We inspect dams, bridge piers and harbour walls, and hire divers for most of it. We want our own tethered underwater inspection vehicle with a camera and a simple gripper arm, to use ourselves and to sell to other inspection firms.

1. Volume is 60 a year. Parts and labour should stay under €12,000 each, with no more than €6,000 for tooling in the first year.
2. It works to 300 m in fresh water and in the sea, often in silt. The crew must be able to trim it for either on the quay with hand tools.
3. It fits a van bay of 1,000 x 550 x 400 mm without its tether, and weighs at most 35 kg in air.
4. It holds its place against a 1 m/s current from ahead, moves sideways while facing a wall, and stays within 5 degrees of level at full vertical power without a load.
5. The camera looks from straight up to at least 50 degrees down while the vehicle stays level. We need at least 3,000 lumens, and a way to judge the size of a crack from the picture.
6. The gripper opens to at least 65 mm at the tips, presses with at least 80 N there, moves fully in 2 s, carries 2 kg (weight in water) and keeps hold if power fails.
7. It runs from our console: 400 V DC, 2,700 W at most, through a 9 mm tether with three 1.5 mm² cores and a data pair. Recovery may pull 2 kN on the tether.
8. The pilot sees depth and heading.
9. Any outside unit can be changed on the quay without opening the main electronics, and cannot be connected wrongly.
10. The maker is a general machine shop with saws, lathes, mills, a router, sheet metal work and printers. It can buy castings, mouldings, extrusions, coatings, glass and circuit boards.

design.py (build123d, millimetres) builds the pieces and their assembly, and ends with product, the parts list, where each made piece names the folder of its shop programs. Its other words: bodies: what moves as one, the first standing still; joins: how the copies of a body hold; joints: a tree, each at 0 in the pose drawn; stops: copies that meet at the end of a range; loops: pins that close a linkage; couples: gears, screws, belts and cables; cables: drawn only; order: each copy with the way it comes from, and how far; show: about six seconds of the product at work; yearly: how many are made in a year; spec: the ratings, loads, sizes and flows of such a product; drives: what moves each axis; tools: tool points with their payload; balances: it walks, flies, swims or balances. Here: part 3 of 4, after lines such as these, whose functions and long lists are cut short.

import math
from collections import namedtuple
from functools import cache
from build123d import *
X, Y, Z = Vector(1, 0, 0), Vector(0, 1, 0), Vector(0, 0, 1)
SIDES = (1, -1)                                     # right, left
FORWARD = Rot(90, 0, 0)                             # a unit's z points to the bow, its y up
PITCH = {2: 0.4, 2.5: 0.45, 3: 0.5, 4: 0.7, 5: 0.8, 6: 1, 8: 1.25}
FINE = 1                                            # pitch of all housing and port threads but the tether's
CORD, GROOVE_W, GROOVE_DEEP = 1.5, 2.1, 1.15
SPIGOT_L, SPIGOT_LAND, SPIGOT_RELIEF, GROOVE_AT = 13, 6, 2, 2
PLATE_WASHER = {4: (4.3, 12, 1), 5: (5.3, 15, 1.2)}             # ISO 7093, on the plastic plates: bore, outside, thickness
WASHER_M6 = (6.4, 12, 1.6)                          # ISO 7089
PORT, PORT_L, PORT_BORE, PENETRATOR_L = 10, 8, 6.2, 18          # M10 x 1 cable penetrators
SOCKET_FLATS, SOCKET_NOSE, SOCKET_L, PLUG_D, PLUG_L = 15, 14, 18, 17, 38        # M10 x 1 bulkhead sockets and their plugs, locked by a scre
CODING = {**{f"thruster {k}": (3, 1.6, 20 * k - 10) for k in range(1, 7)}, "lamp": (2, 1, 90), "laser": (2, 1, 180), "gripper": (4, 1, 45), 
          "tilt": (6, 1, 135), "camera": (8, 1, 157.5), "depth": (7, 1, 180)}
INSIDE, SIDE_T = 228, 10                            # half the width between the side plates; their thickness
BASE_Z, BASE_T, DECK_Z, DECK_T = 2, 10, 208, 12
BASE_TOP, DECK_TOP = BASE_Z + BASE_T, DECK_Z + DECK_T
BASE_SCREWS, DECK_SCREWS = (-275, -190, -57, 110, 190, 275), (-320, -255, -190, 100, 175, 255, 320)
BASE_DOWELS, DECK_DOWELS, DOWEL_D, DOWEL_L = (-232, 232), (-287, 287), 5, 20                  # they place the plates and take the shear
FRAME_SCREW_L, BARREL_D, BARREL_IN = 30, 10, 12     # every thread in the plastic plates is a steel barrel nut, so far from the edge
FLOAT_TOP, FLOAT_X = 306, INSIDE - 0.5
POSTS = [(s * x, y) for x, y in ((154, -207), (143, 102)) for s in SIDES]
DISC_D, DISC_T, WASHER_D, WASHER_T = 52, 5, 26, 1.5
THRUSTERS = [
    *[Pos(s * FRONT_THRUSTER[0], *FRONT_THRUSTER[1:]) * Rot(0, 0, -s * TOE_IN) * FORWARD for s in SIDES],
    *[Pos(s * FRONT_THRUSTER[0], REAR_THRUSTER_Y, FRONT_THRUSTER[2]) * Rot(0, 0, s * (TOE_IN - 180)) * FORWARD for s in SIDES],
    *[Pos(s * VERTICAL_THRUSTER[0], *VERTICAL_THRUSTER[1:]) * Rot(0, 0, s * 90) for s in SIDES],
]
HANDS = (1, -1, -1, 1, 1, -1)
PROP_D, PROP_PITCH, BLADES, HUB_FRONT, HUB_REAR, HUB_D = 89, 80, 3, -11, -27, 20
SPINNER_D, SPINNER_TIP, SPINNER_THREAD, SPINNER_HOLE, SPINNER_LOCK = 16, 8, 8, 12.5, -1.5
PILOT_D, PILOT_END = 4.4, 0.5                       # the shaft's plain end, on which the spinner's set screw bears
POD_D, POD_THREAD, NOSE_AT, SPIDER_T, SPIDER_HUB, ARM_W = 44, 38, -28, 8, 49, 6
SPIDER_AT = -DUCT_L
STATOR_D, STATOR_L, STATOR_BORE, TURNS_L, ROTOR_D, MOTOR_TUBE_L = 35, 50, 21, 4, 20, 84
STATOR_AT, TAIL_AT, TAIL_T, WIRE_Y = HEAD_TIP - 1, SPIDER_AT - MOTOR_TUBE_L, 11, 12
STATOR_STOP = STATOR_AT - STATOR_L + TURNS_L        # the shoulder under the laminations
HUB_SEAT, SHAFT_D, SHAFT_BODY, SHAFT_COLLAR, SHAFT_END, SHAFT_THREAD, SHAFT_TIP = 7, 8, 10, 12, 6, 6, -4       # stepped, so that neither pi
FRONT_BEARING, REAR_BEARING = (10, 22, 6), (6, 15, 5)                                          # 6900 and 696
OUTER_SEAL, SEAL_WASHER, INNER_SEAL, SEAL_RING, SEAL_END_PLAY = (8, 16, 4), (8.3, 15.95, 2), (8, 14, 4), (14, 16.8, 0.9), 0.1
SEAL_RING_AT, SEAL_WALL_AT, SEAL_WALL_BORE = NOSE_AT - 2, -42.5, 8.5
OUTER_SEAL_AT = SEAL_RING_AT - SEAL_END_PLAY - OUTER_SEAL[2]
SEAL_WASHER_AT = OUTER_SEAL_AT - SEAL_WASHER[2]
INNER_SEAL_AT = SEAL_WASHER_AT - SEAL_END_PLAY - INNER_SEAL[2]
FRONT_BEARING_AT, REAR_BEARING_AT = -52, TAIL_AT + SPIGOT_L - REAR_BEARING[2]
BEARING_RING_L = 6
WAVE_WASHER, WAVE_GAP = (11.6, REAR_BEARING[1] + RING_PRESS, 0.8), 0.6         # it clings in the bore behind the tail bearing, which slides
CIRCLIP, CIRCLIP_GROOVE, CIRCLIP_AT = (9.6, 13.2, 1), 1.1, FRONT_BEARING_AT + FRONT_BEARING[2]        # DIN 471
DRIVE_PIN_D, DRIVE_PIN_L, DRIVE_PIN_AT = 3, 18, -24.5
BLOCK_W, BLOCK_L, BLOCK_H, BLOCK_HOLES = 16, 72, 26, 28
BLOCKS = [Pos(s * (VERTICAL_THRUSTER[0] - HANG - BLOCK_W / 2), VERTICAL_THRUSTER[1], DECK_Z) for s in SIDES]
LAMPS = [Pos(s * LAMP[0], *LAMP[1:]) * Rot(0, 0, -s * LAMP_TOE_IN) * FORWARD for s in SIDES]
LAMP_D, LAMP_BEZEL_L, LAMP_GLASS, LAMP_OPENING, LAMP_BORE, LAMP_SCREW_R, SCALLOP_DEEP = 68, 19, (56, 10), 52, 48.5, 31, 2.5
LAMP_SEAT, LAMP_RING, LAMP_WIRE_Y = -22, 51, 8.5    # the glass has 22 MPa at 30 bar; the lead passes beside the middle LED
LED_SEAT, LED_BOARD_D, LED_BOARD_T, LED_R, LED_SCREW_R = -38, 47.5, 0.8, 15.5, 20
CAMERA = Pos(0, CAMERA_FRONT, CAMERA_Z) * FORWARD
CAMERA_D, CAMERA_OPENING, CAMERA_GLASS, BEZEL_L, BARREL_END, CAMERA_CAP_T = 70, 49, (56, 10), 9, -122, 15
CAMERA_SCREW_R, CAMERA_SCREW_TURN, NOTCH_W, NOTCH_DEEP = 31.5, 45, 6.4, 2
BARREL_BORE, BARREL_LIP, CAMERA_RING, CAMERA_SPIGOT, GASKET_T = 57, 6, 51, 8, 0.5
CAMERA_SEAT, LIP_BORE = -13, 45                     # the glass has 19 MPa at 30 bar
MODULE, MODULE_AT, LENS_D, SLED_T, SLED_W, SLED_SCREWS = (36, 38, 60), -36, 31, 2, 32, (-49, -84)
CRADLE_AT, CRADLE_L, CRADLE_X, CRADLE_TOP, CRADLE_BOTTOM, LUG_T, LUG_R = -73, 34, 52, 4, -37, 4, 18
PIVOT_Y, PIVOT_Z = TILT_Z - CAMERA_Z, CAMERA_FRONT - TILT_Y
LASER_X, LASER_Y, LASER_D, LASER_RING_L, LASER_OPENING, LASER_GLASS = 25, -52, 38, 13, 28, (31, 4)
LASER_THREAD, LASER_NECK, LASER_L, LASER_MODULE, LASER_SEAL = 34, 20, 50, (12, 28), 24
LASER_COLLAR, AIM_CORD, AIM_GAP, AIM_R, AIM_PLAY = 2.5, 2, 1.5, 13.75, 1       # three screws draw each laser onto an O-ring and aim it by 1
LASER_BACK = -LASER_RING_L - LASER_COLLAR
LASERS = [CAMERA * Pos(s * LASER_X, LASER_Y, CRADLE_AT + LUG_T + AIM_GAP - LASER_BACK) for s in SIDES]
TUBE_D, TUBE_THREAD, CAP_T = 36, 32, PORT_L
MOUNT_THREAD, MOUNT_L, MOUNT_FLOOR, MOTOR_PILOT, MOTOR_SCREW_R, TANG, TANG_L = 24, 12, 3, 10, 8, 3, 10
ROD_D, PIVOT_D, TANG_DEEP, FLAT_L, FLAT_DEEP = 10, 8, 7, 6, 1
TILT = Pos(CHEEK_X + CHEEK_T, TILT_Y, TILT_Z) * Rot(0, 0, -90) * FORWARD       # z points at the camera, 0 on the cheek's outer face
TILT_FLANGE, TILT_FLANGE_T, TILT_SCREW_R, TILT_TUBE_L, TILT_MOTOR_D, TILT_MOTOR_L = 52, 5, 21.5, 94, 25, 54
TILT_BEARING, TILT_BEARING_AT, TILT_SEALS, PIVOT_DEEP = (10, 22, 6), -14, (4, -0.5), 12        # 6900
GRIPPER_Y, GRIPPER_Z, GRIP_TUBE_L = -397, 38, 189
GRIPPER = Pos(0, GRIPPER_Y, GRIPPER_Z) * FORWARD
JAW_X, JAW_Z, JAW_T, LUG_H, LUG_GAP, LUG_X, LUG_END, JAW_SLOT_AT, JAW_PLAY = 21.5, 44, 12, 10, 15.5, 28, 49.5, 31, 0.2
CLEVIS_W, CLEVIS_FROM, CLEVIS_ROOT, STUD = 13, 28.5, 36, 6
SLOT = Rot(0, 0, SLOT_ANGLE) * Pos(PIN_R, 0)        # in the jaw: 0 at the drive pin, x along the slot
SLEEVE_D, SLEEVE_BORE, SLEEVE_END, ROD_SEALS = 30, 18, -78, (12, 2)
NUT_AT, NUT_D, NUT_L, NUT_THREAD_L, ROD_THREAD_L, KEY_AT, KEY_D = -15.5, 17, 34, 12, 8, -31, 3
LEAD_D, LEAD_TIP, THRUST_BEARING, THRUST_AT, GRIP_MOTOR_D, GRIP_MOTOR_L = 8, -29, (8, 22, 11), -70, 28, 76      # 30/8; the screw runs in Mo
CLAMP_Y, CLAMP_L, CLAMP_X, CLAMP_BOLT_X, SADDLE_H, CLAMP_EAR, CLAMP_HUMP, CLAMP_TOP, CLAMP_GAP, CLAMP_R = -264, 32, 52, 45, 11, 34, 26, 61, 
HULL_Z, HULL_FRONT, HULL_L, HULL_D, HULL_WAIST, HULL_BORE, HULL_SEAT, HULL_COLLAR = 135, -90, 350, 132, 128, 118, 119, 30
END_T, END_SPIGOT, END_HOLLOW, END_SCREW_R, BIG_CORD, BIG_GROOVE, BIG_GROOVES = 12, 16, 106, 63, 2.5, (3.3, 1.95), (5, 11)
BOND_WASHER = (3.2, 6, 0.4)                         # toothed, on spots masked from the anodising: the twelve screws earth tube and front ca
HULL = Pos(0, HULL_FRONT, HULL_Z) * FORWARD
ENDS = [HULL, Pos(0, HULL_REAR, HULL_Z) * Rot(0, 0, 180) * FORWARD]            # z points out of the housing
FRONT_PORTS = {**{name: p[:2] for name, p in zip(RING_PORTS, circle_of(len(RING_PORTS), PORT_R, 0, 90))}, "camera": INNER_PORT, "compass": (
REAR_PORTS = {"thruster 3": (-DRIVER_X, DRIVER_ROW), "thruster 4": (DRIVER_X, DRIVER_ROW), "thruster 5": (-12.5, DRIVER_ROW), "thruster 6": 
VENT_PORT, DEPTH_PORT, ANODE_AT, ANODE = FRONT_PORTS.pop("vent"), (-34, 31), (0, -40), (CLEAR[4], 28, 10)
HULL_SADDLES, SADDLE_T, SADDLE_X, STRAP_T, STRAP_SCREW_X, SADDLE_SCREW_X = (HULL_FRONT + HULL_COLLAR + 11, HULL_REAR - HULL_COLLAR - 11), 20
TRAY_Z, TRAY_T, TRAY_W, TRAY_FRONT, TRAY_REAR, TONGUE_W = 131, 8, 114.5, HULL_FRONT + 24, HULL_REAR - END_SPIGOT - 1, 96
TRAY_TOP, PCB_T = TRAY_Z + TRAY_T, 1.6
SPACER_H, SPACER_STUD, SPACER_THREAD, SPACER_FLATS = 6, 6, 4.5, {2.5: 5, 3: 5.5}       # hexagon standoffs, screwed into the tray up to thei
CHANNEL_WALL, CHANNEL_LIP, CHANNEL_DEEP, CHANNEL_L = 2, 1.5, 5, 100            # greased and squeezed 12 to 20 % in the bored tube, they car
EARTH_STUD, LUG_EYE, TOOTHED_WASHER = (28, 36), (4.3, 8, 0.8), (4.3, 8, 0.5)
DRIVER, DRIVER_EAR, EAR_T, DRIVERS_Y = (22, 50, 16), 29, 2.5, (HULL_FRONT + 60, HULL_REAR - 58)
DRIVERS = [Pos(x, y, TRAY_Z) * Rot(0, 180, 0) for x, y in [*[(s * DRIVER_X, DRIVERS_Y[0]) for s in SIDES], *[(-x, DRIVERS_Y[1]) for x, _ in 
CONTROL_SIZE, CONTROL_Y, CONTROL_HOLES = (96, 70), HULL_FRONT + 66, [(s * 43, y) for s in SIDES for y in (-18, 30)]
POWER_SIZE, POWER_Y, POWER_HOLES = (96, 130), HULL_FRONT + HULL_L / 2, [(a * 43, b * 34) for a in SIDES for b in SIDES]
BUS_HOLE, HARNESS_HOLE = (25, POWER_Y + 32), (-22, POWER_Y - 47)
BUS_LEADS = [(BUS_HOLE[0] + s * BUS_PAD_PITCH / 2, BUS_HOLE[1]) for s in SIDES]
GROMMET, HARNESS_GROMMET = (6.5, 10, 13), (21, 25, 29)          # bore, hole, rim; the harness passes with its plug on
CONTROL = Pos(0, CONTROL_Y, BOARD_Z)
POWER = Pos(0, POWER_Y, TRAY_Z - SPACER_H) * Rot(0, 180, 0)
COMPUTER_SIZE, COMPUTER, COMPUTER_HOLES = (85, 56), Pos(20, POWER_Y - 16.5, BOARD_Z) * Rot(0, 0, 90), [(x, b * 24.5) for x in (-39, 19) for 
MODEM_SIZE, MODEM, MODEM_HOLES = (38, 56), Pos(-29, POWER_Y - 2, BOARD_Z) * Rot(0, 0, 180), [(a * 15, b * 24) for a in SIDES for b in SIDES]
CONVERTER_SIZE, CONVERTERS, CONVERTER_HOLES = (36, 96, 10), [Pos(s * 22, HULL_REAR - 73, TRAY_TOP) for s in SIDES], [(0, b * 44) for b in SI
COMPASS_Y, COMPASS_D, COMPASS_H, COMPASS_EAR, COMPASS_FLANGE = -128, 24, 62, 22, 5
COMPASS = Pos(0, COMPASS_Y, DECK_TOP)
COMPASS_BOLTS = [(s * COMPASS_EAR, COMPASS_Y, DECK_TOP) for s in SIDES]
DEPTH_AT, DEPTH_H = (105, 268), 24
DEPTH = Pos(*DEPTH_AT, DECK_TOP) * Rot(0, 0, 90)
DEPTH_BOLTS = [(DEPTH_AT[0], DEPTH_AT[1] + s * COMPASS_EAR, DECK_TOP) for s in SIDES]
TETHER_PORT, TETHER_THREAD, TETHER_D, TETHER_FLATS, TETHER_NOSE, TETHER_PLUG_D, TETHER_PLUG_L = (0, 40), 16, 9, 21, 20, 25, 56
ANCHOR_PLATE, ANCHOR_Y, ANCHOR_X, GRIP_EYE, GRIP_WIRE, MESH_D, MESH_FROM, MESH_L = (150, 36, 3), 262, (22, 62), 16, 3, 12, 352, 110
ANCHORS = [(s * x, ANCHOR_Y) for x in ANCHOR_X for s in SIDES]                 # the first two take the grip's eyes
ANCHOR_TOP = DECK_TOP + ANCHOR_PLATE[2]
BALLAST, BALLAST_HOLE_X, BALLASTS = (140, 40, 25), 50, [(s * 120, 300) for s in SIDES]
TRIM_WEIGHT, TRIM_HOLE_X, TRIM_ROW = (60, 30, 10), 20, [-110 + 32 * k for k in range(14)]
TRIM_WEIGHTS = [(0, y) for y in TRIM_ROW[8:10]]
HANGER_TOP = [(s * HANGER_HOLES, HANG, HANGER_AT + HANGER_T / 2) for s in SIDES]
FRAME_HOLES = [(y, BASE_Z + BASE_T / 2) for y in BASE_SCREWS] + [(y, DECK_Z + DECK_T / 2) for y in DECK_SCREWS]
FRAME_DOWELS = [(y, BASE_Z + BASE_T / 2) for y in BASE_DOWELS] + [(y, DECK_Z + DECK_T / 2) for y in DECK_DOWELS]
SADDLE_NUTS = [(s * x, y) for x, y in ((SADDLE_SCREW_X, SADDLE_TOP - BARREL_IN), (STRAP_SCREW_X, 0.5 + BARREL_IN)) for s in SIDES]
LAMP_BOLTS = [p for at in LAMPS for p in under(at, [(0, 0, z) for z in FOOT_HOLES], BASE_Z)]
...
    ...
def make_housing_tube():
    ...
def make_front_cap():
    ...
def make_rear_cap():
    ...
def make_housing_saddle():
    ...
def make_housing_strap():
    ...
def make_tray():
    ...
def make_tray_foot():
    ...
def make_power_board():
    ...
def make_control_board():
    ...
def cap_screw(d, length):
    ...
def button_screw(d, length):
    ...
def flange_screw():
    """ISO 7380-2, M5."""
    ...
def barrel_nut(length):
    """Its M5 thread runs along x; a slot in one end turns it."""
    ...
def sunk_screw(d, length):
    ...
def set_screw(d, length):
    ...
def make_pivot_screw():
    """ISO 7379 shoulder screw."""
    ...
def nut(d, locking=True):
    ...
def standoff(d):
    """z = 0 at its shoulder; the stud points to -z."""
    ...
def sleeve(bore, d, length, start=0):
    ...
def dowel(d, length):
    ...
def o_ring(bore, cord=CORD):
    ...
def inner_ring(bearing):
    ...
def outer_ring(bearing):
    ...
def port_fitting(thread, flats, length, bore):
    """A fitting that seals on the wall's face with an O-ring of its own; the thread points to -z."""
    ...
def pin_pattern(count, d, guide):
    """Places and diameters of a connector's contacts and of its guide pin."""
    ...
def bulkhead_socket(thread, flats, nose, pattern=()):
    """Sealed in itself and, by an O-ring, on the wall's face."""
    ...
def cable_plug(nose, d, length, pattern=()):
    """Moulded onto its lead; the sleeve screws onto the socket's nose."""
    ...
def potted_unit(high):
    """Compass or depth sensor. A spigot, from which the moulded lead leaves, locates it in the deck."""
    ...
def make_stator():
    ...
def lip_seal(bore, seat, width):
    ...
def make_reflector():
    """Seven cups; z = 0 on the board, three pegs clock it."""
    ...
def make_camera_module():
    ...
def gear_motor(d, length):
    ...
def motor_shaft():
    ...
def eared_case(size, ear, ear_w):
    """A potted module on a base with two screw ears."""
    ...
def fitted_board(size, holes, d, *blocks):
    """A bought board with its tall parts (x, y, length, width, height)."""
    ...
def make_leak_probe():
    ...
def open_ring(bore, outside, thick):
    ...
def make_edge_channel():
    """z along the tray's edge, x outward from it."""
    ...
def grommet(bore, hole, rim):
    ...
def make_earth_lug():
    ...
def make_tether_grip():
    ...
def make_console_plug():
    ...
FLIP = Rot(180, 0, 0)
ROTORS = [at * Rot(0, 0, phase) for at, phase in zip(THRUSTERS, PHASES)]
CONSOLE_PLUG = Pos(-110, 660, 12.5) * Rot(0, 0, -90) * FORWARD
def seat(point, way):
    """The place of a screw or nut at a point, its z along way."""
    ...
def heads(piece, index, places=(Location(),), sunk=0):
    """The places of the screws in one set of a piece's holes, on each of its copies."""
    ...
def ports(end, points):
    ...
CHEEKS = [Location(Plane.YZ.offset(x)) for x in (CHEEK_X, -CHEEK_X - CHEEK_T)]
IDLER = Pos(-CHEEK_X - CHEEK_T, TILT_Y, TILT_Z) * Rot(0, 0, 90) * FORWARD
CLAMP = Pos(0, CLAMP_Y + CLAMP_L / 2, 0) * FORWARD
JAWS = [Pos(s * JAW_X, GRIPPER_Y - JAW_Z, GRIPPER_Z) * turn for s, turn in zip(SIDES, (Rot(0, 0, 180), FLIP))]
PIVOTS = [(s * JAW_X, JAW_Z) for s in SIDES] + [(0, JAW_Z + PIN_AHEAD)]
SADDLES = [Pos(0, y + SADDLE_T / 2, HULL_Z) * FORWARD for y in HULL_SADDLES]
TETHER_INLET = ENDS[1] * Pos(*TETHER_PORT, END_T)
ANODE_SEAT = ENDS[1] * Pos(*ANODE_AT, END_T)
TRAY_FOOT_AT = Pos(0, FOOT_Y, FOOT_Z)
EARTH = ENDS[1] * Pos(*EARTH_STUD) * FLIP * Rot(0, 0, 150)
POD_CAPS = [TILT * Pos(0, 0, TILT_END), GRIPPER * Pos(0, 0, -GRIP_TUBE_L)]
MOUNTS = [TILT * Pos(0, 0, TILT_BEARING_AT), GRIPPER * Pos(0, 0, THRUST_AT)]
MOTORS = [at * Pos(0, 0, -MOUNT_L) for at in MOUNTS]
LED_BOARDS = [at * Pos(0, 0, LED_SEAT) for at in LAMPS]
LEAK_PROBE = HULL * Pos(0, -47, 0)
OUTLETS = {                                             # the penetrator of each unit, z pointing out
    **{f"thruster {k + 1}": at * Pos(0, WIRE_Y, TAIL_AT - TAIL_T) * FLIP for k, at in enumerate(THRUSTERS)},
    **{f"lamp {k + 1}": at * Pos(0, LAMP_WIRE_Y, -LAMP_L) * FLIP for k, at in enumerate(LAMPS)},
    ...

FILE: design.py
INLETS = dict(zip([*FRONT_PORTS, *REAR_PORTS, "depth"], ports(0, FRONT_PORTS.values()) + ports(1, [*REAR_PORTS.values(), DEPTH_PORT])))
LEADS = {kind: sorted(name for name in INLETS if name.startswith(kind)) for kind in CODING}


def copies(part, places, shift=Location()):
    return [at * shift * part for at in places]


def sockets(kind):
    return copies(bulkhead_socket(PORT, SOCKET_FLATS, SOCKET_NOSE, pin_pattern(*CODING[kind])), [INLETS[name] for name in LEADS[kind]])


def plugs(kind):
    return copies(cable_plug(SOCKET_NOSE, PLUG_D, PLUG_L, pin_pattern(*CODING[kind])), [INLETS[name] for name in LEADS[kind]])


def along(z):
    return Pos(0, 0, z)


if __name__ == "__main__":
    assembly = Compound(children=[
        make_base_plate(),  # Base plate-1
        *copies(make_side_plate(), [Location(Plane.YZ.offset(x)) for x in (INSIDE, -INSIDE - SIDE_T)]),  # Side plate
        make_deck(),  # Deck-1
        *copies(flange_screw(), [seat((s * (INSIDE + SIDE_T), y, z), s * X) for s in SIDES for y, z in FRAME_HOLES]),  # Frame screw
        *copies(barrel_nut(BASE_T), [Pos(s * (INSIDE - BARREL_IN), y, z) for y, z in FRAME_HOLES for s in SIDES]),  # Frame nut
        *copies(dowel(DOWEL_D, DOWEL_L), [seat((s * (INSIDE + SIDE_T), y, z), -s * X) for y, z in FRAME_DOWELS for s in SIDES]),  # Frame dowel
        make_float(),  # Float-1
        *copies(make_float_post(), [Pos(*p, DECK_TOP) for p in POSTS]),  # Float post
        *copies(sleeve(*PLATE_WASHER[5]), [seat((*p, DECK_Z), -Z) for p in POSTS]),  # Post washer
        *copies(button_screw(5, 25), [seat((*p, DECK_Z - PLATE_WASHER[5][2]), -Z) for p in POSTS]),  # Post screw
        *copies(make_float_disc(), [Pos(*p, FLOAT_TOP) for p in POSTS]),  # Float disc
        *copies(make_float_washer(), [Pos(*p, FLOAT_TOP + DISC_T - WASHER_T) for p in POSTS]),  # Float washer
        *copies(cap_screw(5, 16), [Pos(*p, FLOAT_TOP + DISC_T) for p in POSTS]),  # Float screw
        *copies(make_ballast(), [Pos(*p, BASE_TOP) for p in BALLASTS]),  # Ballast
        *copies(sunk_screw(5, 25), [seat(p, -Z) for p in BALLAST_BOLTS]),  # Ballast screw
        *copies(make_trim_weight(), [Pos(*p, BASE_TOP) for p in TRIM_WEIGHTS]),  # Trim weight
        *copies(sunk_screw(5, 20), [seat((x + s * TRIM_HOLE_X, y, BASE_Z), -Z) for x, y in TRIM_WEIGHTS for s in SIDES]),  # Trim screw
        *copies(make_anchor_plate(), [Pos(0, ANCHOR_Y, z) for z in (DECK_Z - ANCHOR_PLATE[2], DECK_TOP)]),  # Anchor plate
        make_tether_grip(),  # Tether grip-1
        *copies(button_screw(6, 35), [seat((*p, DECK_Z - ANCHOR_PLATE[2]), -Z) for p in ANCHORS]),  # Anchor bolt
        *copies(sleeve(*WASHER_M6), [Pos(*p, ANCHOR_TOP + GRIP_WIRE * (k < 2)) for k, p in enumerate(ANCHORS)]),  # Anchor washer
        *copies(nut(6), [Pos(*p, ANCHOR_TOP + GRIP_WIRE * (k < 2) + WASHER_M6[2]) for k, p in enumerate(ANCHORS)]),  # Anchor nut
        TETHER_INLET * cable_plug(TETHER_NOSE, TETHER_PLUG_D, TETHER_PLUG_L),  # Tether plug-1
        CONSOLE_PLUG * make_console_plug(),  # Console plug-1

        *copies(make_duct(), THRUSTERS),  # Duct
        *copies(sunk_screw(3, 10), [at * seat(p, -way) for at in THRUSTERS for p, way in zip(DUCT_SCREWS, INWARD)]),  # Duct screw
        *copies(make_spider(), THRUSTERS),  # Spider
        *copies(make_motor_head(), THRUSTERS),  # Motor head
        *copies(make_motor_tube(), THRUSTERS),  # Motor tube
        *copies(make_motor_tail(), THRUSTERS),  # Motor tail
        *copies(o_ring(36.5), [at * along(z) for at in THRUSTERS for z in (seal_at(SPIDER_AT, -1), seal_at(TAIL_AT, 1))]),  # Motor O-ring
        *copies(make_stator(), THRUSTERS, along(STATOR_AT)),  # Thruster stator
        *copies(sleeve(SHAFT_BODY + 0.04, ROTOR_D, STATOR_L - TURNS_L), THRUSTERS, along(STATOR_STOP)),  # Thruster rotor
        *copies(make_propeller_shaft(), ROTORS),  # Propeller shaft
        *copies(outer_ring(FRONT_BEARING), THRUSTERS, along(FRONT_BEARING_AT)),  # Head bearing outer
        *copies(inner_ring(FRONT_BEARING), THRUSTERS, along(FRONT_BEARING_AT)),  # Head bearing inner
        *copies(make_bearing_ring(), THRUSTERS, along(FRONT_BEARING_AT)),  # Bearing ring
        *copies(sleeve(*WAVE_WASHER), THRUSTERS, along(REAR_BEARING_AT - WAVE_WASHER[2])),  # Wave washer
        *copies(open_ring(*CIRCLIP), THRUSTERS, along(CIRCLIP_AT)),  # Circlip
        *copies(outer_ring(REAR_BEARING), THRUSTERS, along(REAR_BEARING_AT)),  # Tail bearing outer
        *copies(inner_ring(REAR_BEARING), THRUSTERS, along(REAR_BEARING_AT)),  # Tail bearing inner
        *copies(lip_seal(*INNER_SEAL), THRUSTERS, along(INNER_SEAL_AT)),  # Inner seal
        *copies(make_seal_washer(), THRUSTERS, along(SEAL_WASHER_AT)),  # Seal washer
        *copies(lip_seal(*OUTER_SEAL), THRUSTERS, along(OUTER_SEAL_AT)),  # Shaft seal
        *copies(open_ring(*SEAL_RING), THRUSTERS, along(SEAL_RING_AT)),  # Seal ring
        *copies(dowel(DRIVE_PIN_D, DRIVE_PIN_L), ROTORS, seat((-DRIVE_PIN_L / 2, 0, DRIVE_PIN_AT), X)),  # Drive pin
        *copies(make_right_propeller(), [at for at, hand in zip(ROTORS, HANDS) if hand > 0]),  # Right propeller
        *copies(make_left_propeller(), [at for at, hand in zip(ROTORS, HANDS) if hand < 0]),  # Left propeller
        *copies(make_spinner(), ROTORS),  # Spinner

        *copies(set_screw(3, 4), ROTORS, seat((PILOT_D / 2 + 4, 0, SPINNER_LOCK), X)),  # Spinner set screw
        *copies(make_hanger(), THRUSTERS),  # Hanger
        *copies(cap_screw(4, 16), heads("hanger", 1, THRUSTERS)),  # Hanger clamp screw
        *copies(sunk_screw(5, 20), [Pos(p) for p in HANGER_BOLTS + BLOCK_BOLTS]),  # Hanger screw
        *copies(make_thruster_block(), BLOCKS),  # Thruster block
        *copies(cap_screw(5, 25), [at * seat(Vector(p) + Y * BLOCK_W, Y) for at in THRUSTERS[4:] for p in HANGER_TOP]),  # Block screw

        *copies(make_lamp_body(), LAMPS),  # Lamp body
        *copies(make_lamp_bezel(), LAMPS),  # Lamp bezel
        *copies(cap_screw(2.5, 25), heads("lamp_bezel", 0, LAMPS, SCALLOP_DEEP)),  # Lamp bezel screw
        *copies(sleeve(0, *LAMP_GLASS), LAMPS, along(LAMP_SEAT)),  # Lamp glass
        *copies(sleeve(LAMP_OPENING, LAMP_GLASS[0], GASKET_T), LAMPS, along(LAMP_SEAT + LAMP_GLASS[1])),  # Lamp gasket
        *copies(o_ring(LAMP_RING), LAMPS, along(LAMP_SEAT + CORD / 2 - GROOVE_DEEP)),  # Lamp O-ring
        *copies(make_led_board(), LED_BOARDS),  # LED board
        *copies(cap_screw(2, 5), heads("lamp_body", 1, LAMPS, -LED_BOARD_T)),  # LED screw
        *copies(make_reflector(), LED_BOARDS, along(LED_BOARD_T)),  # Reflector
        *copies(make_lamp_foot(), LAMPS),  # Lamp foot
        *copies(sunk_screw(5, 35), [seat(p, -Z) for p in LAMP_BOLTS]),  # Lamp screw

        CAMERA * make_camera_barrel(),  # Camera barrel-1
        CAMERA * make_camera_bezel(),  # Camera bezel-1
        *copies(cap_screw(3, 12), heads("camera_bezel", 0, [CAMERA], NOTCH_DEEP)),  # Camera bezel screw
        CAMERA * along(CAMERA_SEAT) * sleeve(0, *CAMERA_GLASS),  # Camera glass-1
        CAMERA * along(CAMERA_SEAT + CAMERA_GLASS[1]) * sleeve(CAMERA_OPENING + 1, CAMERA_GLASS[0], GASKET_T),  # Window gasket-1
        CAMERA * along(CAMERA_SEAT + CORD / 2 - GROOVE_DEEP) * o_ring(CAMERA_RING),  # Window O-ring-1
        CAMERA * make_camera_cap(),  # Camera cap-1
        CAMERA * along(seal_at(BARREL_END, 1)) * o_ring(54.5),  # Camera O-ring-1
        *copies(cap_screw(3, 20), heads("camera_barrel", 1, [CAMERA], -CAMERA_CAP_T)),  # Camera cap screw
        CAMERA * make_camera_sled(),  # Camera sled-1
        *copies(button_screw(3, 8), heads("camera_cap", 1, [CAMERA], -SLED_T)),  # Sled screw
        CAMERA * make_camera_module(),  # Camera module-1
        *copies(button_screw(3, 6), [CAMERA * seat((0, -MODULE[1] / 2 - SLED_T, z), -Y) for z in SLED_SCREWS]),  # Module screw
        CAMERA * make_camera_cradle(),  # Camera cradle-1
        CAMERA * make_camera_band(),  # Camera band-1
        *copies(cap_screw(3, 10), heads("camera_band", 0, [CAMERA], 3)),  # Band screw
        *copies(make_laser_body(), LASERS),  # Laser body
        *copies(make_laser_ring(), LASERS),  # Laser ring
        *copies(sleeve(0, *LASER_GLASS), LASERS, along(-2 - LASER_GLASS[1])),  # Laser glass
        *copies(o_ring(LASER_SEAL), LASERS, along(CORD / 2 - GROOVE_DEEP - 2 - LASER_GLASS[1])),  # Laser O-ring
        *copies(sleeve(0, *LASER_MODULE), LASERS, along(PORT_L + 2 - LASER_L)),  # Laser module
        *copies(o_ring(LASER_NECK, AIM_CORD), LASERS, along(LASER_BACK - AIM_GAP / 2)),  # Aim O-ring
        *copies(cap_screw(2.5, 10), heads("laser_body", 0, LASERS, -AIM_GAP - LUG_T)),  # Aim screw
        *copies(make_cheek(), CHEEKS),  # Cheek
        *copies(cap_screw(4, 30), heads("cheek", 1, CHEEKS)),  # Cheek screw
        *copies(cap_screw(3, 6), heads("cheek", 2, CHEEKS[:1])),  # Stop screw
        *copies(sleeve(*PLATE_WASHER[4]), [seat((x, y, DECK_Z), -Z) for x, y, _ in CHEEK_BOLTS]),  # Cheek washer
        *copies(nut(4), [seat((x, y, DECK_Z - PLATE_WASHER[4][2]), -Z) for x, y, _ in CHEEK_BOLTS]),  # Cheek nut
        IDLER * make_idler_bush(),  # Idler bush-1
        IDLER * along(-2) * dowel(PIVOT_D, 24),  # Idler pin-1
        *copies(set_screw(4, 6), [CAMERA * seat((s * (CRADLE_X - PIVOT_DEEP / 2), PIVOT_Y, PIVOT_Z - PIVOT_D / 2 + flat - 6), -Z) for s, flat in zip(SIDES, (FLAT_DEEP, 0))]),  # Pivot set screw
        TILT * make_tilt_head(),  # Tilt head-1
        *copies(cap_screw(3, 12), [TILT * Pos(s * TILT_SCREW_R, 0, -TILT_FLANGE_T) * FLIP for s in SIDES]),  # Tilt screw
        TILT * make_tilt_shaft(),  # Tilt shaft-1
        MOUNTS[0] * outer_ring(TILT_BEARING),  # Tilt bearing outer-1
        MOUNTS[0] * inner_ring(TILT_BEARING),  # Tilt bearing inner-1
        MOTORS[0] * gear_motor(TILT_MOTOR_D, TILT_MOTOR_L),  # Tilt motor-1
        MOTORS[0] * motor_shaft(),  # Tilt motor shaft-1
        TILT * make_tilt_tube(),  # Tilt tube-1

        *copies(make_motor_mount(), MOUNTS),  # Motor mount
        *copies(cap_screw(2.5, 6), heads("motor_mount", 0, MOUNTS, MOUNT_L - MOUNT_FLOOR)),  # Motor screw
        *copies(make_pod_cap(), POD_CAPS),  # Pod cap
        *copies(o_ring(30.5), [at * along(z) for head, cap in zip((TILT * along(-TILT_FLANGE_T), GRIPPER), POD_CAPS) for at, z in ((head, seal_at(0, -1)), (cap, seal_at(0, 1)))]),  # Pod O-ring
        *copies(o_ring(ROD_D - 0.5), [TILT * along(z) for z in TILT_SEALS] + [GRIPPER * along(z) for z in ROD_SEALS]),  # Rod O-ring
        GRIPPER * make_gripper_tube(),  # Gripper tube-1
        GRIPPER * make_gripper_nose(),  # Gripper nose-1
        MOTORS[1] * gear_motor(GRIP_MOTOR_D, GRIP_MOTOR_L),  # Grip motor-1
        MOTORS[1] * motor_shaft(),  # Grip motor shaft-1
        MOUNTS[1] * outer_ring(THRUST_BEARING),  # Thrust bearing outer-1
        MOUNTS[1] * inner_ring(THRUST_BEARING),  # Thrust bearing inner-1
        GRIPPER * make_lead_screw(),  # Lead screw-1
        MOUNTS[1] * along(THRUST_BEARING[2]) * nut(LEAD_D, False),  # Bearing nut-1
        GRIPPER * make_drive_nut(),  # Drive nut-1
        GRIPPER * seat((0, (ROD_D - FINE) / 2 + 0.3, KEY_AT), Y) * dowel(KEY_D, 10),  # Nut key-1
        GRIPPER * make_push_rod(),  # Push rod-1
        GRIPPER * make_clevis(),  # Clevis-1
        GRIPPER * make_yoke(),  # Yoke-1
        *copies(cap_screw(3, 12), heads("yoke", 0, [GRIPPER])),  # Yoke screw
        *copies(make_jaw(), JAWS),  # Jaw
        *copies(make_jaw_slider(), JAWS, SLOT * along(JAW_PLAY / 4 - JAW_T / 2)),  # Jaw slider
        *copies(make_pivot_screw(), [GRIPPER * seat((x, LUG_H, z), Y) for x, z in PIVOTS]),  # Pivot screw
        *copies(nut(4), [GRIPPER * seat((x, -LUG_H, z), -Y) for x, z in PIVOTS]),  # Pivot nut
        CLAMP * make_gripper_saddle(),  # Gripper saddle-1
        CLAMP * make_gripper_clamp(),  # Gripper clamp-1
        *copies(sunk_screw(6, 45), [seat(p, -Z) for p in CLAMP_BOLTS]),  # Clamp bolt
        *copies(sleeve(*WASHER_M6), [Pos(x, y, CLAMP_EAR) for x, y, _ in CLAMP_BOLTS]),  # Clamp washer
        *copies(nut(6), [Pos(x, y, CLAMP_EAR + WASHER_M6[2]) for x, y, _ in CLAMP_BOLTS]),  # Clamp nut

        HULL * make_housing_tube(),  # Housing tube-1
        ENDS[0] * make_front_cap(),  # Front cap-1
        ENDS[1] * make_rear_cap(),  # Rear cap-1
        *copies(o_ring(114.5, BIG_CORD), [at * along(-z) for at in ENDS for z in BIG_GROOVES]),  # Housing O-ring
        *copies(sleeve(*BOND_WASHER), heads("front_cap", 0, ENDS)),  # Bond washer
        *copies(cap_screw(3, 20), heads("front_cap", 0, ENDS, -BOND_WASHER[2])),  # Housing screw
        ANODE_SEAT * sleeve(*ANODE),  # Anode-1
        ANODE_SEAT * along(ANODE[2]) * cap_screw(4, 16),  # Anode screw-1
        *copies(port_fitting(PORT, 14, PENETRATOR_L, PORT_BORE), OUTLETS.values()),  # Penetrator
        *sockets("thruster 1"),  # Thruster 1 socket
        *plugs("thruster 1"),  # Thruster 1 plug
        *sockets("thruster 2"),  # Thruster 2 socket
        *plugs("thruster 2"),  # Thruster 2 plug
        *sockets("thruster 3"),  # Thruster 3 socket
        *plugs("thruster 3"),  # Thruster 3 plug
        *sockets("thruster 4"),  # Thruster 4 socket
        *plugs("thruster 4"),  # Thruster 4 plug
        *sockets("thruster 5"),  # Thruster 5 socket
        *plugs("thruster 5"),  # Thruster 5 plug
        *sockets("thruster 6"),  # Thruster 6 socket
        *plugs("thruster 6"),  # Thruster 6 plug
        *sockets("lamp"),  # Lamp socket
        *plugs("lamp"),  # Lamp plug
        *sockets("laser"),  # Laser socket
        *plugs("laser"),  # Laser plug
        *sockets("gripper"),  # Gripper socket
        *plugs("gripper"),  # Gripper plug
        *sockets("compass"),  # Compass socket
        *plugs("compass"),  # Compass plug
        *sockets("tilt"),  # Tilt socket
        *plugs("tilt"),  # Tilt plug
        *sockets("camera"),  # Camera socket
        *plugs("camera"),  # Camera plug
        *sockets("depth"),  # Depth socket
        *plugs("depth"),  # Depth plug
        TETHER_INLET * bulkhead_socket(TETHER_THREAD, TETHER_FLATS, TETHER_NOSE),  # Tether penetrator-1
        *copies(port_fitting(PORT, 14, 10, 0), ports(0, [VENT_PORT])),  # Vent plug
        DEPTH * potted_unit(DEPTH_H),  # Depth sensor-1
        *copies(cap_screw(4, 25), [Pos(p) for p in DEPTH_BOLTS], along(COMPASS_FLANGE)),  # Depth screw
        *copies(sleeve(*PLATE_WASHER[4]), [seat((x, y, DECK_Z), -Z) for x, y, _ in DEPTH_BOLTS]),  # Depth washer
        *copies(nut(4), [seat((x, y, DECK_Z - PLATE_WASHER[4][2]), -Z) for x, y, _ in DEPTH_BOLTS]),  # Depth nut
        COMPASS * potted_unit(COMPASS_H),  # Compass-1
        *copies(cap_screw(4, 25), [Pos(p) for p in COMPASS_BOLTS], along(COMPASS_FLANGE)),  # Compass screw
        *copies(sleeve(*PLATE_WASHER[4]), [seat((x, y, DECK_Z), -Z) for x, y, _ in COMPASS_BOLTS]),  # Compass washer
        *copies(nut(4), [seat((x, y, DECK_Z - PLATE_WASHER[4][2]), -Z) for x, y, _ in COMPASS_BOLTS]),  # Compass nut
        LEAK_PROBE * make_leak_probe(),  # Leak probe-1
        *copies(make_housing_saddle(), SADDLES),  # Housing saddle
        *copies(barrel_nut(SADDLE_T), [at * Pos(*p, SADDLE_T / 2) * Rot(0, 0, 90) for at in SADDLES for p in SADDLE_NUTS]),  # Saddle nut
        *copies(sunk_screw(5, 35), [Pos(p) for p in SADDLE_BOLTS]),  # Saddle screw
        *copies(make_housing_strap(), SADDLES),  # Housing strap
        *copies(flange_screw(), heads("housing_strap", 0, SADDLES, 11.5), FLIP),  # Strap screw
        make_tray(),  # Tray-1
        TRAY_FOOT_AT * make_tray_foot(),  # Tray foot-1
        *copies(cap_screw(4, 20), heads("tray", 2)),  # Tray screw
        *copies(cap_screw(4, 25), heads("tray_foot", 0, [TRAY_FOOT_AT])),  # Foot screw
        *copies(make_edge_channel(), [Pos(s * TRAY_W / 2, TRAY_FRONT + 5 + CHANNEL_L / 2, TRAY_Z + TRAY_T / 2) * Rot(0, 0, 90 - 90 * s) * FORWARD for s in SIDES]),  # Edge channel
        *copies(grommet(*GROMMET), [Pos(*p, TRAY_Z) for p in BUS_LEADS]),  # Grommet
        Pos(*HARNESS_HOLE, TRAY_Z) * grommet(*HARNESS_GROMMET),  # Harness grommet-1
        EARTH * sleeve(*TOOTHED_WASHER),  # Earth washer-1
        EARTH * along(TOOTHED_WASHER[2]) * make_earth_lug(),  # Earth lug-1
        EARTH * along(TOOTHED_WASHER[2] + LUG_EYE[2]) * cap_screw(4, 6),  # Earth screw-1
        *copies(standoff(3), [Pos(p) for p in CONTROL_POSTS + MODEM_POSTS] + [seat((x, y, TRAY_Z), -Z) for x, y, _ in POWER_POSTS]),  # Spacer
        *copies(button_screw(3, 5), [at * Pos(*p, PCB_T) for at, holes in ((CONTROL, CONTROL_HOLES), (MODEM, MODEM_HOLES), (POWER, POWER_HOLES)) for p in holes]),  # Board screw
        *copies(standoff(2.5), [Pos(p) for p in COMPUTER_POSTS]),  # Computer spacer
        *copies(button_screw(2.5, 5), [COMPUTER * Pos(*p, PCB_T) for p in COMPUTER_HOLES]),  # Computer screw
        CONTROL * make_control_board(),  # Control board-1
        POWER * make_power_board(),  # Power board-1
        COMPUTER * fitted_board(COMPUTER_SIZE, COMPUTER_HOLES, 2.7, (33, 18, 19, 16, 13.5), (34, 0, 17, 14, 15), (34, -18, 17, 14, 15), (-10, -24.5, 50, 5, 8.5), (-12, 2, 15, 15, 8)),  # Computer-1
        MODEM * fitted_board(MODEM_SIZE, MODEM_HOLES, 3.2, (0, -18, 16, 20, 13.5), (0, 23, 12, 8, 10), (0, 6, 14, 14, 6)),  # Tether modem-1
        *copies(eared_case((CONVERTER_SIZE[0], CONVERTER_SIZE[1] - 16, CONVERTER_SIZE[2]), CONVERTER_HOLES[0][1], CONVERTER_SIZE[0]), CONVERTERS),  # Bus converter
        *copies(eared_case(DRIVER, DRIVER_EAR, 10), DRIVERS),  # Thruster driver
        *copies(button_screw(3, 6), [at * Pos(0, s * DRIVER_EAR, EAR_T) for at in DRIVERS for s in SIDES] + [at * Pos(*p, EAR_T) for at in CONVERTERS for p in CONVERTER_HOLES]),  # Module foot screw
    ])


# The product

BLACK, STEEL = "black anodised", "stainless steel"
ALU, INOX = "aluminium 6061-T6", "stainless steel 316"


def thread(male, d, start, end, pitch=FINE):
    point = lambda p: list(p) if isinstance(p, tuple) else [0, 0, p]
    return {"male": male, "d": d, "pitch": pitch, "from": point(start), "to": point(end)}


def spigot_thread(d, shoulder, way):
    return thread(True, d, shoulder + way * (SPIGOT_LAND + SPIGOT_RELIEF), shoulder + way * SPIGOT_L)


def mouth_threads(d, front, length):
    return [thread(False, d, end + way * (SPIGOT_LAND + 1), end + way * (SPIGOT_L + 1)) for end, way in ((front, -1), (front - length, 1))]


def made(name, material=ALU, finish=BLACK, *threads):
    return {name: {"folder": name.lower().replace(" ", "_"), "material": material, "finish": finish, **({"threads": list(threads)} if threads else {})}}


def stock(what, *names, finish=STEEL):
    return {name: {"bought": what, "finish": finish} for name in names}


def unit(name, what, finish, material, grams, *threads):
    return {name: {"bought": what, "finish": finish, "material": material, "grams": grams, **({"threads": list(threads)} if threads else {})}}


def n(name, *numbers):
    return [f"{name}-{k}" for k in numbers or (1,)]


def share(name, k, each):
    """The copies of a piece that belong to unit k."""
    return n(name, *range((k - 1) * each + 1, k * each + 1))


def penetrator(name):
    return n("Penetrator", 1 + list(OUTLETS).index(name))


def connectors(half, names):
    """The sockets or the plugs of these units' leads."""
    return [f"{kind.capitalize()} {half}-{1 + leads.index(name)}" for name in names for kind, leads in LEADS.items() if name in leads]


def connector_pair(kind):
    rating = f"{CODING[kind][0]}-pin, coded by a guide pin at {CODING[kind][2]} degrees, 60 V {15 if kind.startswith('thruster') else 5} A, 45 bar"
    return {**unit(kind.capitalize() + " socket", "bulkhead socket M10 x 1, " + rating, BLACK, ALU, 9, PORT_THREAD, NOSE_THREAD),
            **unit(kind.capitalize() + " plug", "underwater cable plug with locking sleeve, " + rating, "black plastic", "acetal (POM)", 8, SLEEVE_THREAD)}


def propeller_of(k):
    return n("Right propeller" if HANDS[k - 1] > 0 else "Left propeller", HANDS[:k].count(HANDS[k - 1]))


def way_of(place, way):
    return [round(v, 6) for v in (place * Pos(way)).position - place.position]


def put(names, way=None, travel=40, place=Location()):
    return {"put": names, **({"from": way_of(place, way), "travel": travel} if way is not None else {})}


def group(name, *steps):
    return {"group": name, "steps": list(steps)}


def fit(name, steps, way, travel, place=Location()):
    """Builds a group aside, then puts it in."""
    return [group(name, *steps), put(["@" + name], way, travel, place)]


def join(a, b, how):
    return [a[0], b[0], how]


PORT_THREAD = thread(True, PORT, 0, -PORT_L)
NOSE_THREAD, SLEEVE_THREAD = (thread(male, SOCKET_NOSE, 8, SOCKET_L) for male in (True, False))
BARREL_THREAD = thread(False, 5, (-BARREL_D / 2, 0, 0), (BARREL_D / 2, 0, 0), PITCH[5])
FLANGE_SCREW, FLANGE_THREAD = "flanged button screw ISO 7380-2 M5 x 30, A4", thread(True, 5, 0, -FRAME_SCREW_L, PITCH[5])
MOTOR_THREADS = [thread(False, 2.5, (s * MOTOR_SCREW_R, 0, 0), (s * MOTOR_SCREW_R, 0, -5), PITCH[2.5]) for s in SIDES]
THRUSTER_MOTOR = "frameless brushless motor 35 x 50, 48 V 260 W, 0.65 Nm at 3200 rpm"
TILT_MOTOR = "gear motor 25 mm, 24 V 4 W, 300:1, 2 Nm, 8 rpm, with magnetic encoder"
GRIP_MOTOR = "planetary gear motor 28 mm, 24 V, 6 ohm, 19:1, 440 rpm free, 0.8 Nm at 2 A and 1 Nm at 2.5 A for seconds"
LIP_SEAL = "spring-loaded rotary lip seal of filled PTFE {} x {} x {}, with a heel O-ring against turning, 50 bar, 2 m/s"
GRIP_BEARING = "double-row angular-contact ball bearing 30/8, 8 x 22 x 11, C0 2.6 kN"
pieces = {
    **made("Base plate", "HDPE", "black plastic"), **made("Side plate", "HDPE", "black plastic"), **made("Deck", "HDPE", "black plastic"),
    **made("Float", "foam", "#f2c80f paint"),           # the grade is syntactic foam, 380 kg/m3, for 45 bar; the ballast is sized for it
    **made("Float post"), **made("Float disc", "acetal (POM)", "#26282b plastic"), **made("Float washer", INOX, STEEL), **made("Ballast", INOX, STEEL), **made("Trim weight", INOX, STEEL),
    **made("Anchor plate", "aluminium 5052-H32"), **made("Bearing ring", ALU, "aluminium", thread(True, MOUNT_THREAD, 0, -BEARING_RING_L)),
    **made("Seal washer", INOX, STEEL), **made("Duct"), **made("Spider"), **made("Hanger"), **made("Thruster block"),
    **made("Motor head", ALU, BLACK, spigot_thread(POD_THREAD, SPIDER_AT, -1), thread(False, MOUNT_THREAD, FRONT_BEARING_AT - 1.5, FRONT_BEARING_AT - 8)),
    **made("Motor tube", ALU, BLACK, *mouth_threads(POD_THREAD, SPIDER_AT, MOTOR_TUBE_L)),
    **made("Motor tail", ALU, BLACK, spigot_thread(POD_THREAD, TAIL_AT, 1)),
    **made("Propeller shaft", INOX, STEEL, thread(True, SHAFT_THREAD, SHAFT_TIP, HUB_FRONT - 0.5)),
    **made("Spinner", INOX, STEEL, thread(False, SHAFT_THREAD, HUB_FRONT, HUB_FRONT + SPINNER_THREAD)),
    **made("Right propeller", "PA12", "black plastic"), **made("Left propeller", "PA12", "black plastic"),
    **made("Lamp body"), **made("Lamp bezel"), **made("Lamp foot"), **made("LED board", "FR4", "white"),
    **made("Camera barrel"), **made("Camera bezel"), **made("Camera cap"), **made("Camera sled", "aluminium 5052-H32"), **made("Camera cradle"), **made("Camera band"), **made("Cheek"),
    **made("Laser body", ALU, BLACK, thread(True, LASER_THREAD, -2 - LASER_GLASS[1], -LASER_RING_L)),
    **made("Laser ring", ALU, BLACK, thread(False, LASER_THREAD, -2.5 - LASER_GLASS[1], -LASER_RING_L)),
    **made("Idler bush", "acetal (POM)", "black plastic"), **made("Tilt shaft", INOX, STEEL),
    **made("Tilt head", ALU, BLACK, spigot_thread(TUBE_THREAD, -TILT_FLANGE_T, -1), thread(False, MOUNT_THREAD, TILT_BEARING_AT - 1.5, TILT_BEARING_AT - 8)),
    **made("Tilt tube", ALU, BLACK, *mouth_threads(TUBE_THREAD, -TILT_FLANGE_T, TILT_TUBE_L)),
    **made("Motor mount", ALU, "aluminium", thread(True, MOUNT_THREAD, 0, -MOUNT_L)),
    **made("Pod cap", ALU, BLACK, spigot_thread(TUBE_THREAD, 0, 1)),
    **made("Gripper tube", ALU, BLACK, *mouth_threads(TUBE_THREAD, 0, GRIP_TUBE_L)),
    **made("Gripper nose", ALU, BLACK, spigot_thread(TUBE_THREAD, 0, -1), thread(False, MOUNT_THREAD, THRUST_AT - 1.5, SLEEVE_END)),
    **made("Lead screw", INOX, STEEL, thread(True, LEAD_D, LEAD_TIP, THRUST_AT + THRUST_BEARING[2] - 1, PITCH[LEAD_D])),
    **made("Drive nut", "phosphor bronze", "bronze", thread(False, ROD_D, NUT_AT, NUT_AT - ROD_THREAD_L - 1), thread(False, LEAD_D, NUT_AT - NUT_L, NUT_AT - NUT_L + NUT_THREAD_L, PITCH[LEAD_D])),
    **made("Push rod", INOX, STEEL, thread(True, STUD, CLEVIS_ROOT - 0.5, CLEVIS_FROM + 2), thread(True, ROD_D, NUT_AT - ROD_THREAD_L, NUT_AT)),
    **made("Clevis", ALU, BLACK, thread(False, STUD, CLEVIS_FROM, CLEVIS_ROOT)),
    **made("Yoke"), **made("Jaw"), **made("Jaw slider", "phosphor bronze", "bronze"), **made("Gripper saddle"), **made("Gripper clamp"),
    **made("Housing tube"), **made("Front cap"), **made("Rear cap"), **made("Housing saddle", "HDPE", "black plastic"), **made("Housing strap", "HDPE", "black plastic"),
    **made("Tray", ALU, "aluminium"), **made("Tray foot", ALU, "aluminium"), **made("Control board", "FR4", "green"), **made("Power board", "FR4", "green"),

    **stock("ISO7380 M5x25", "Post screw"), **stock("ISO4762 M5x16", "Float screw"), **stock("ISO7380 M3x8", "Sled screw"),
    **stock("ISO7380 M3x6", "Module screw", "Module foot screw"), **stock("ISO7380 M3x5", "Board screw"), **stock("ISO7380 M2.5x5", "Computer screw"),
    **stock("ISO10642 M5x25", "Ballast screw"), **stock("ISO10642 M5x20", "Hanger screw", "Trim screw"),
    **stock("ISO10642 M5x35", "Lamp screw", "Saddle screw"), **stock("ISO10642 M6x45", "Clamp bolt"), **stock("ISO10642 M3x10", "Duct screw", finish="blackened stainless steel"),
    **stock("ISO4762 M4x16", "Hanger clamp screw", "Anode screw"), **stock("ISO4762 M5x25", "Block screw"), **stock("ISO4762 M2.5x25", "Lamp bezel screw"),
    **stock("ISO4762 M2x5", "LED screw"), **stock("ISO4762 M3x12", "Camera bezel screw", "Tilt screw", "Yoke screw"), **stock("ISO4762 M3x20", "Camera cap screw", "Housing screw"),
    **stock("ISO4762 M3x10", "Band screw"), **stock("ISO4762 M4x30", "Cheek screw"), **stock("ISO4762 M2.5x6", "Motor screw"), **stock("ISO4762 M2.5x10", "Aim screw"),
    **stock("ISO4762 M3x6", "Stop screw"), **stock("ISO4762 M4x20", "Tray screw"), **stock("ISO4762 M4x25", "Foot screw", "Compass screw", "Depth screw"),
    **stock("ISO4026 M3x4", "Spinner set screw"), **stock("ISO4026 M4x6", "Pivot set screw"), **stock("ISO10511 M4", "Cheek nut", "Pivot nut", "Compass nut", "Depth nut"),
    **stock("ISO7380 M6x35", "Anchor bolt"), **stock("ISO7089 M6", "Anchor washer", "Clamp washer"), **stock("ISO4762 M4x6", "Earth screw"),
    **stock("ISO7040 M6", "Clamp nut", "Anchor nut"), **stock("ISO4035 M8", "Bearing nut"),
    **stock("ISO2338 3x18", "Drive pin"), **stock("ISO2338 8x24", "Idler pin"), **stock("ISO2338 3x10", "Nut key"), **stock("ISO2338 5x20", "Frame dowel"),
    **{name: entry for piece, d in (("Spacer", 3), ("Computer spacer", 2.5)) for name, entry in unit(
        piece, f"hexagon male-female standoff M{d} x {SPACER_H}, stud {SPACER_STUD}, A2", STEEL, "stainless steel 303", 1.1,
        thread(True, d, 0, -SPACER_STUD, PITCH[d]), thread(False, d, SPACER_H, SPACER_H - SPACER_THREAD, PITCH[d])).items()},
    **stock("BEARING 696", "Tail bearing outer", "Tail bearing inner"), **stock("BEARING 6900", "Head bearing outer", "Head bearing inner", "Tilt bearing outer", "Tilt bearing inner"),
    **{name: {"bought": f"ORING {size}", "finish": "black rubber"} for name, size in (
        ("Motor O-ring", "36.5x1.5"), ("Lamp O-ring", "51x1.5"), ("Window O-ring", "51x1.5"), ("Camera O-ring", "54.5x1.5"), ("Laser O-ring", "24x1.5"),
        ("Pod O-ring", "30.5x1.5"), ("Rod O-ring", "9.5x1.5"), ("Housing O-ring", "114.5x2.5"), ("Aim O-ring", "20x2"))},
    **unit("Thrust bearing outer", GRIP_BEARING, "steel", "steel", 14), **unit("Thrust bearing inner", GRIP_BEARING, "steel", "steel", 6),
    **unit("Frame screw", FLANGE_SCREW, STEEL, INOX, 5.3, FLANGE_THREAD), **unit("Strap screw", FLANGE_SCREW, STEEL, INOX, 5.3, FLANGE_THREAD),
    **unit("Frame nut", "barrel nut M5, 10 x 10, A4", "blackened stainless steel", INOX, 4.6, BARREL_THREAD), **unit("Saddle nut", "barrel nut M5, 10 x 20, A4", STEEL, INOX, 11, BARREL_THREAD),
    **unit("Bond washer", "toothed washer DIN 6797 M3, A4", STEEL, INOX, 0.05), **unit("Anode", "zinc button anode 28 x 10", "zinc", "zinc", 42),
    **unit("Pivot screw", "shoulder screw ISO 7379 5 x 20, M4, A4", STEEL, INOX, 5, thread(True, 4, -2 * LUG_H, -2 * LUG_H - 7, PITCH[4])),
    **unit("Thruster stator", THRUSTER_MOTOR, "copper", "steel", 185), **unit("Thruster rotor", THRUSTER_MOTOR, "steel", "steel", 80),
    **unit("Post washer", "large washer ISO 7093 M5, A4", STEEL, INOX, 1.5), **unit("Cheek washer", "large washer ISO 7093 M4, A4", STEEL, INOX, 0.8),
    **unit("Earth washer", "toothed washer DIN 6797 M4", STEEL, INOX, 0.1), **unit("Earth lug", "crimp ring terminal M4, 1.5 mm2", "tin", "copper", 0.8),
    "Wave washer": {"bought": "wave spring washer 11.6 x 15 x 0.2, overlap type, clings in a 15 mm bore, free height 1.2, 20 N", "finish": STEEL, "material": "spring steel", "grams": 0.2, "flexible": True},
    "Circlip": {"bought": "external circlip DIN 471 10 x 1", "finish": STEEL, "material": "spring steel", "grams": 0.4, "flexible": True},
    **unit("Grommet", "rubber grommet for a 10 mm hole in 8 mm plate", "black rubber", "rubber EPDM", 0.8), **unit("Harness grommet", "rubber grommet for a 25 mm hole in 8 mm plate", "black rubber", "rubber EPDM", 2.4),
    **unit("Edge channel", "soft heat-conducting silicone U-channel for 8 mm plate, 2 W/mK, 100 long", "grey rubber", "silicone", 9),
    **unit("Tether grip", "double-eye mesh cable grip for 8 to 10 mm, stainless, eyes for M6, working load 2 kN for lifting, breaking load 10 kN", STEEL, INOX, 45),

    **unit("Shaft seal", LIP_SEAL.format(*OUTER_SEAL), "black plastic", "PTFE", 1.2), **unit("Inner seal", LIP_SEAL.format(*INNER_SEAL), "black plastic", "PTFE", 1),
    "Seal ring": {"bought": "lugless spiral retaining ring for a 16 mm bore, groove 16.8, A4", "finish": STEEL, "material": INOX, "grams": 0.5, "flexible": True},
    **unit("Lamp glass", "toughened glass window 56 x 10", "clear", "glass", 62), **unit("Camera glass", "toughened glass window 56 x 10", "clear", "glass", 62),
    **unit("Window gasket", "flat rubber gasket 50 x 56 x 0.5", "black rubber", "rubber NBR", 0.3), **unit("Lamp gasket", "flat rubber gasket 52 x 56 x 0.5", "black rubber", "rubber NBR", 0.2),
    **unit("Laser glass", "toughened glass window 31 x 4", "clear", "glass", 8), **unit("Reflector", "seven-cup LED reflector 48 mm", "chrome", "PC", 14),
    **unit("Camera module", "1080p network zoom camera module 12 V 3 W", "black plastic", "ABS", 110, *[thread(False, 3, (0, -MODULE[1] / 2, z), (0, 6 - MODULE[1] / 2, z), PITCH[3]) for z in SLED_SCREWS]),
    **unit("Laser module", "green laser module 12 x 28, 12 V 1 mW", "#1f8f7a plastic", "brass", 12),
    **unit("Tilt motor", TILT_MOTOR, "steel", "steel", 105, *MOTOR_THREADS), **unit("Tilt motor shaft", TILT_MOTOR, "steel", "steel", 4),
    **unit("Grip motor", GRIP_MOTOR, "steel", "steel", 210, *MOTOR_THREADS), **unit("Grip motor shaft", GRIP_MOTOR, "steel", "steel", 4),
    **unit("Penetrator", "cable penetrator M10 x 1 with face O-ring and a seal insert to suit 3.5 to 6 mm cable, 45 bar", BLACK, ALU, 8, PORT_THREAD),
    **{name: entry for kind in CODING for name, entry in connector_pair(kind).items()},
    **unit("Tether penetrator", "five-pin bulkhead socket M16 x 1.5, earth first, 600 V 15 A, 45 bar", BLACK, ALU, 24, thread(True, TETHER_THREAD, 0, -PORT_L, 1.5), thread(True, TETHER_NOSE, 8, SOCKET_L)),
    **unit("Vent plug", "vent plug M10 x 1 with O-ring", "#a01828 anodised", ALU, 6, PORT_THREAD),
    **unit("Depth sensor", "potted pressure and temperature sensor with flange and moulded lead, I2C, 3.3 V, 45 bar", "black plastic", "acetal (POM)", 25),
    **unit("Tether plug", "five-pin underwater cable plug with locking sleeve, 600 V 15 A, 45 bar", "black plastic", "acetal (POM)", 30, thread(False, TETHER_NOSE, 8, SOCKET_L)),
    **unit("Console plug", "five-pin power plug for the surface console, 600 V 15 A", "black rubber", "rubber CR", 40),
    **unit("Compass", "potted three-axis compass with flange and moulded lead, I2C, 3.3 V, 45 bar", "black plastic", "acetal (POM)", 45),
    **unit("Compass washer", "large washer ISO 7093 M4, A4", STEEL, INOX, 0.8), **unit("Depth washer", "large washer ISO 7093 M4, A4", STEEL, INOX, 0.8),
    **unit("Leak probe", "self-adhesive leak probe", "blue plastic", "ABS", 1),
    **unit("Computer", "single-board computer 85 x 56, 5 V 7 W", "green", "FR4", 55), **unit("Tether modem", "two-wire Ethernet modem with switch, 5 V 3 W", "green", "FR4", 30),
    **unit("Bus converter", "isolated bus converter 400 V to 48 V, 1700 W, fused, for parallel use", "black plastic", ALU, 145),
    **unit("Thruster driver", "sensorless brushless motor driver 48 V 15 A, current limit set to 5.5 A, PWM input", "blue plastic", ALU, 38),
}


def thruster_steps(k):
    at, one = THRUSTERS[k - 1], lambda name: n(name, k)
    rings = share("Motor O-ring", k, 2)
    return [
        put(one("Motor tube")), *fit(f"tail {k}", [put(one("Motor tail")), put(rings[1:], Z, 20, at), put(one("Wave washer"), Z, 10, at), put(penetrator(f"thruster {k}"), -Z, 15, at)], -Z, 25, at),
        put(one("Thruster stator"), Z, 80, at),         # after the tail is screwed home, so that its leads aren't twisted
        *fit(f"head {k}", [put(one("Motor head")), *[put(one(name), Z, 15, at) for name in ("Inner seal", "Seal washer", "Shaft seal", "Seal ring")], put(one("Spider"), -Z, 30, at), put(rings[:1], -Z, 20, at),
                           *fit(f"shaft {k}", [put(one("Propeller shaft")), put(one("Head bearing outer") + one("Head bearing inner"), Z, 50, at), put(one("Circlip"), Z, 45, at)], -Z, 70, at),
                           put(one("Bearing ring"), -Z, 90, at), put(one("Thruster rotor"), -Z, 70, at), put(one("Tail bearing outer") + one("Tail bearing inner"), -Z, 15, at)], Z, 90, at),
        put(one("Hanger"), -Z, 110, at), put(one("Hanger clamp screw"), X, 40, at), put(one("Drive pin"), X, 20, ROTORS[k - 1]), put(one("Duct"), Z, 60, at),
        *[put([name], -way, 15, at) for name, way in zip(share("Duct screw", k, 4), INWARD)],
        put(propeller_of(k), Z, 40, at), put(one("Spinner"), Z, 20, at), put(one("Spinner set screw"), X, 10, ROTORS[k - 1]),
    ]


def lamp_steps(k):
    at, one = LAMPS[k - 1], lambda name: n(name, k)
    return [put(one("Lamp body")), put(penetrator(f"lamp {k}"), -Z, 15, at), put(one("LED board"), Z, 30, at), put(share("LED screw", k, 3), Z, 30, at), put(one("Reflector"), Z, 30, at),
            put(one("Lamp O-ring"), Z, 10, at), put(one("Lamp glass"), Z, 15, at), put(one("Lamp gasket"), Z, 10, at), put(one("Lamp bezel"), Z, 20, at), put(share("Lamp bezel screw", k, 3), Z, 35, at)]


def laser_steps(k):
    at, one = LASERS[k - 1], lambda name: n(name, k)
    return [put(one("Laser body")), put(penetrator(f"laser {k}"), -Z, 15, at), put(one("Laser module"), Z, 40, at), put(one("Laser O-ring"), Z, 10, at), put(one("Laser glass"), Z, 10, at),
            put(one("Laser ring"), Z, 20, at), put(one("Aim O-ring"), -Z, 60, at)]


def pod_steps(k, name, motor, tube, at):
    """What tilt drive and gripper share: motor on its mount, tube and cap."""
    rings = share("Pod O-ring", k, 2)
    return [*fit(name + " motor", [put(n(motor) + n(motor + " shaft")), put(n("Motor mount", k), Z, 20, at), put(share("Motor screw", k, 2), Z, 20, at)], -Z, 25, at),
            put(rings[:1], -Z, 170, at), put(n(tube), -Z, 200, at),
            *fit(name + " cap", [put(n("Pod cap", k)), put(rings[1:], Z, 20, at), put(penetrator(name), -Z, 15, at)], -Z, 25, at)]


camera_steps = [
    put(n("Camera barrel")), put(n("Window O-ring"), -Y, 10), put(n("Camera glass"), -Y, 15), put(n("Window gasket"), -Y, 10), put(n("Camera bezel"), -Y, 20), put(share("Camera bezel screw", 1, 6), -Y, 20),
    *fit("camera insert", [put(n("Camera cap")), put(n("Camera O-ring"), -Y, 15), put(penetrator("camera"), Y, 15), put(n("Camera sled"), -Y, 20), put(n("Sled screw", 1, 2), -Y, 90),
                           put(n("Camera module"), Z, 40), put(n("Module screw", 1, 2), -Z, 20)], Y, 125),
    put(share("Camera cap screw", 1, 6), Y, 30)]
tilt_steps = [put(n("Tilt head")), put(n("Rod O-ring", 1), -X, 15), put(n("Rod O-ring", 2), X, 30), put(n("Tilt shaft"), X, 50),
              put(n("Tilt bearing outer") + n("Tilt bearing inner"), X, 25), *pod_steps(1, "tilt", "Tilt motor", "Tilt tube", TILT)]
gripper_steps = [
    put(n("Gripper nose")), put(n("Rod O-ring", 3), -Y, 20), put(n("Rod O-ring", 4), Y, 85),
    *fit("rod", [put(n("Drive nut")), put(n("Push rod"), -Y, 15)], Y, 120), put(n("Nut key"), Z, 20),
    *fit("screw", [put(n("Lead screw")), put(n("Thrust bearing outer") + n("Thrust bearing inner"), -Y, 45), put(n("Bearing nut"), -Y, 40)], Y, 55),
    *pod_steps(2, "gripper", "Grip motor", "Gripper tube", GRIPPER),
    put(n("Yoke"), -Y, 30), put(share("Yoke screw", 1, 4), -Y, 40), put(n("Clevis"), -Y, 30),
    *[step for k, s in zip((1, 2), SIDES) for step in fit(f"jaw {k}", [put(n("Jaw", k)), put(n("Jaw slider", k), -Z, 10, JAWS[k - 1])], s * X, 50)],
    put(share("Pivot screw", 1, 3), Z, 35), put(share("Pivot nut", 1, 3), -Z, 15)]
housing_steps = [
    put(n("Rear cap")), put(n("Housing O-ring", 3), -Y, 25), put(n("Housing O-ring", 4), -Y, 25),
    put(connectors("socket", [*REAR_PORTS, "depth"]) + n("Tether penetrator"), Y, 15), put(n("Anode"), Y, 15), put(n("Anode screw"), Y, 25),
    put(n("Earth washer"), -Y, 20), put(n("Earth lug"), -Y, 20), put(n("Earth screw"), -Y, 20),
    *fit("tray", [put(n("Tray")), put(share("Spacer", 1, 8) + share("Computer spacer", 1, 4), Z, 20), put(share("Spacer", 3, 4), -Z, 20), put(n("Grommet", 1, 2) + n("Harness grommet"), Z, 15),
                  put(n("Edge channel", 1), X, 15), put(n("Edge channel", 2), -X, 15), put(n("Tray foot"), Z, 20), put(share("Tray screw", 1, 3), -Z, 25)], -Y, 30),
    put(share("Foot screw", 1, 4), -Y, 30),
    put(share("Thruster driver", 1, 6), -Z, 50), put(share("Module foot screw", 1, 12), -Z, 30), put(n("Power board"), -Z, 30), put(share("Board screw", 3, 4), -Z, 20),
    put(n("Bus converter", 1, 2) + n("Tether modem") + n("Computer") + n("Control board"), Z, 50),
    put(share("Module foot screw", 4, 4) + share("Board screw", 1, 8) + share("Computer screw", 1, 4), Z, 30),
    put(n("Housing tube"), -Y, HULL_L + 10), put(share("Bond washer", 2, 6), Y, 10), put(share("Housing screw", 2, 6), Y, 30),
    *fit("front cap", [put(n("Front cap")), put(n("Housing O-ring", 1), Y, 25), put(n("Housing O-ring", 2), Y, 25), put(n("Leak probe"), Y, 25),
                       put(connectors("socket", FRONT_PORTS) + n("Vent plug"), -Y, 15)], -Y, 30),
    put(share("Bond washer", 1, 6), -Y, 10), put(share("Housing screw", 1, 6), -Y, 30)]
BASE_NUTS = 2 * len(BASE_SCREWS)
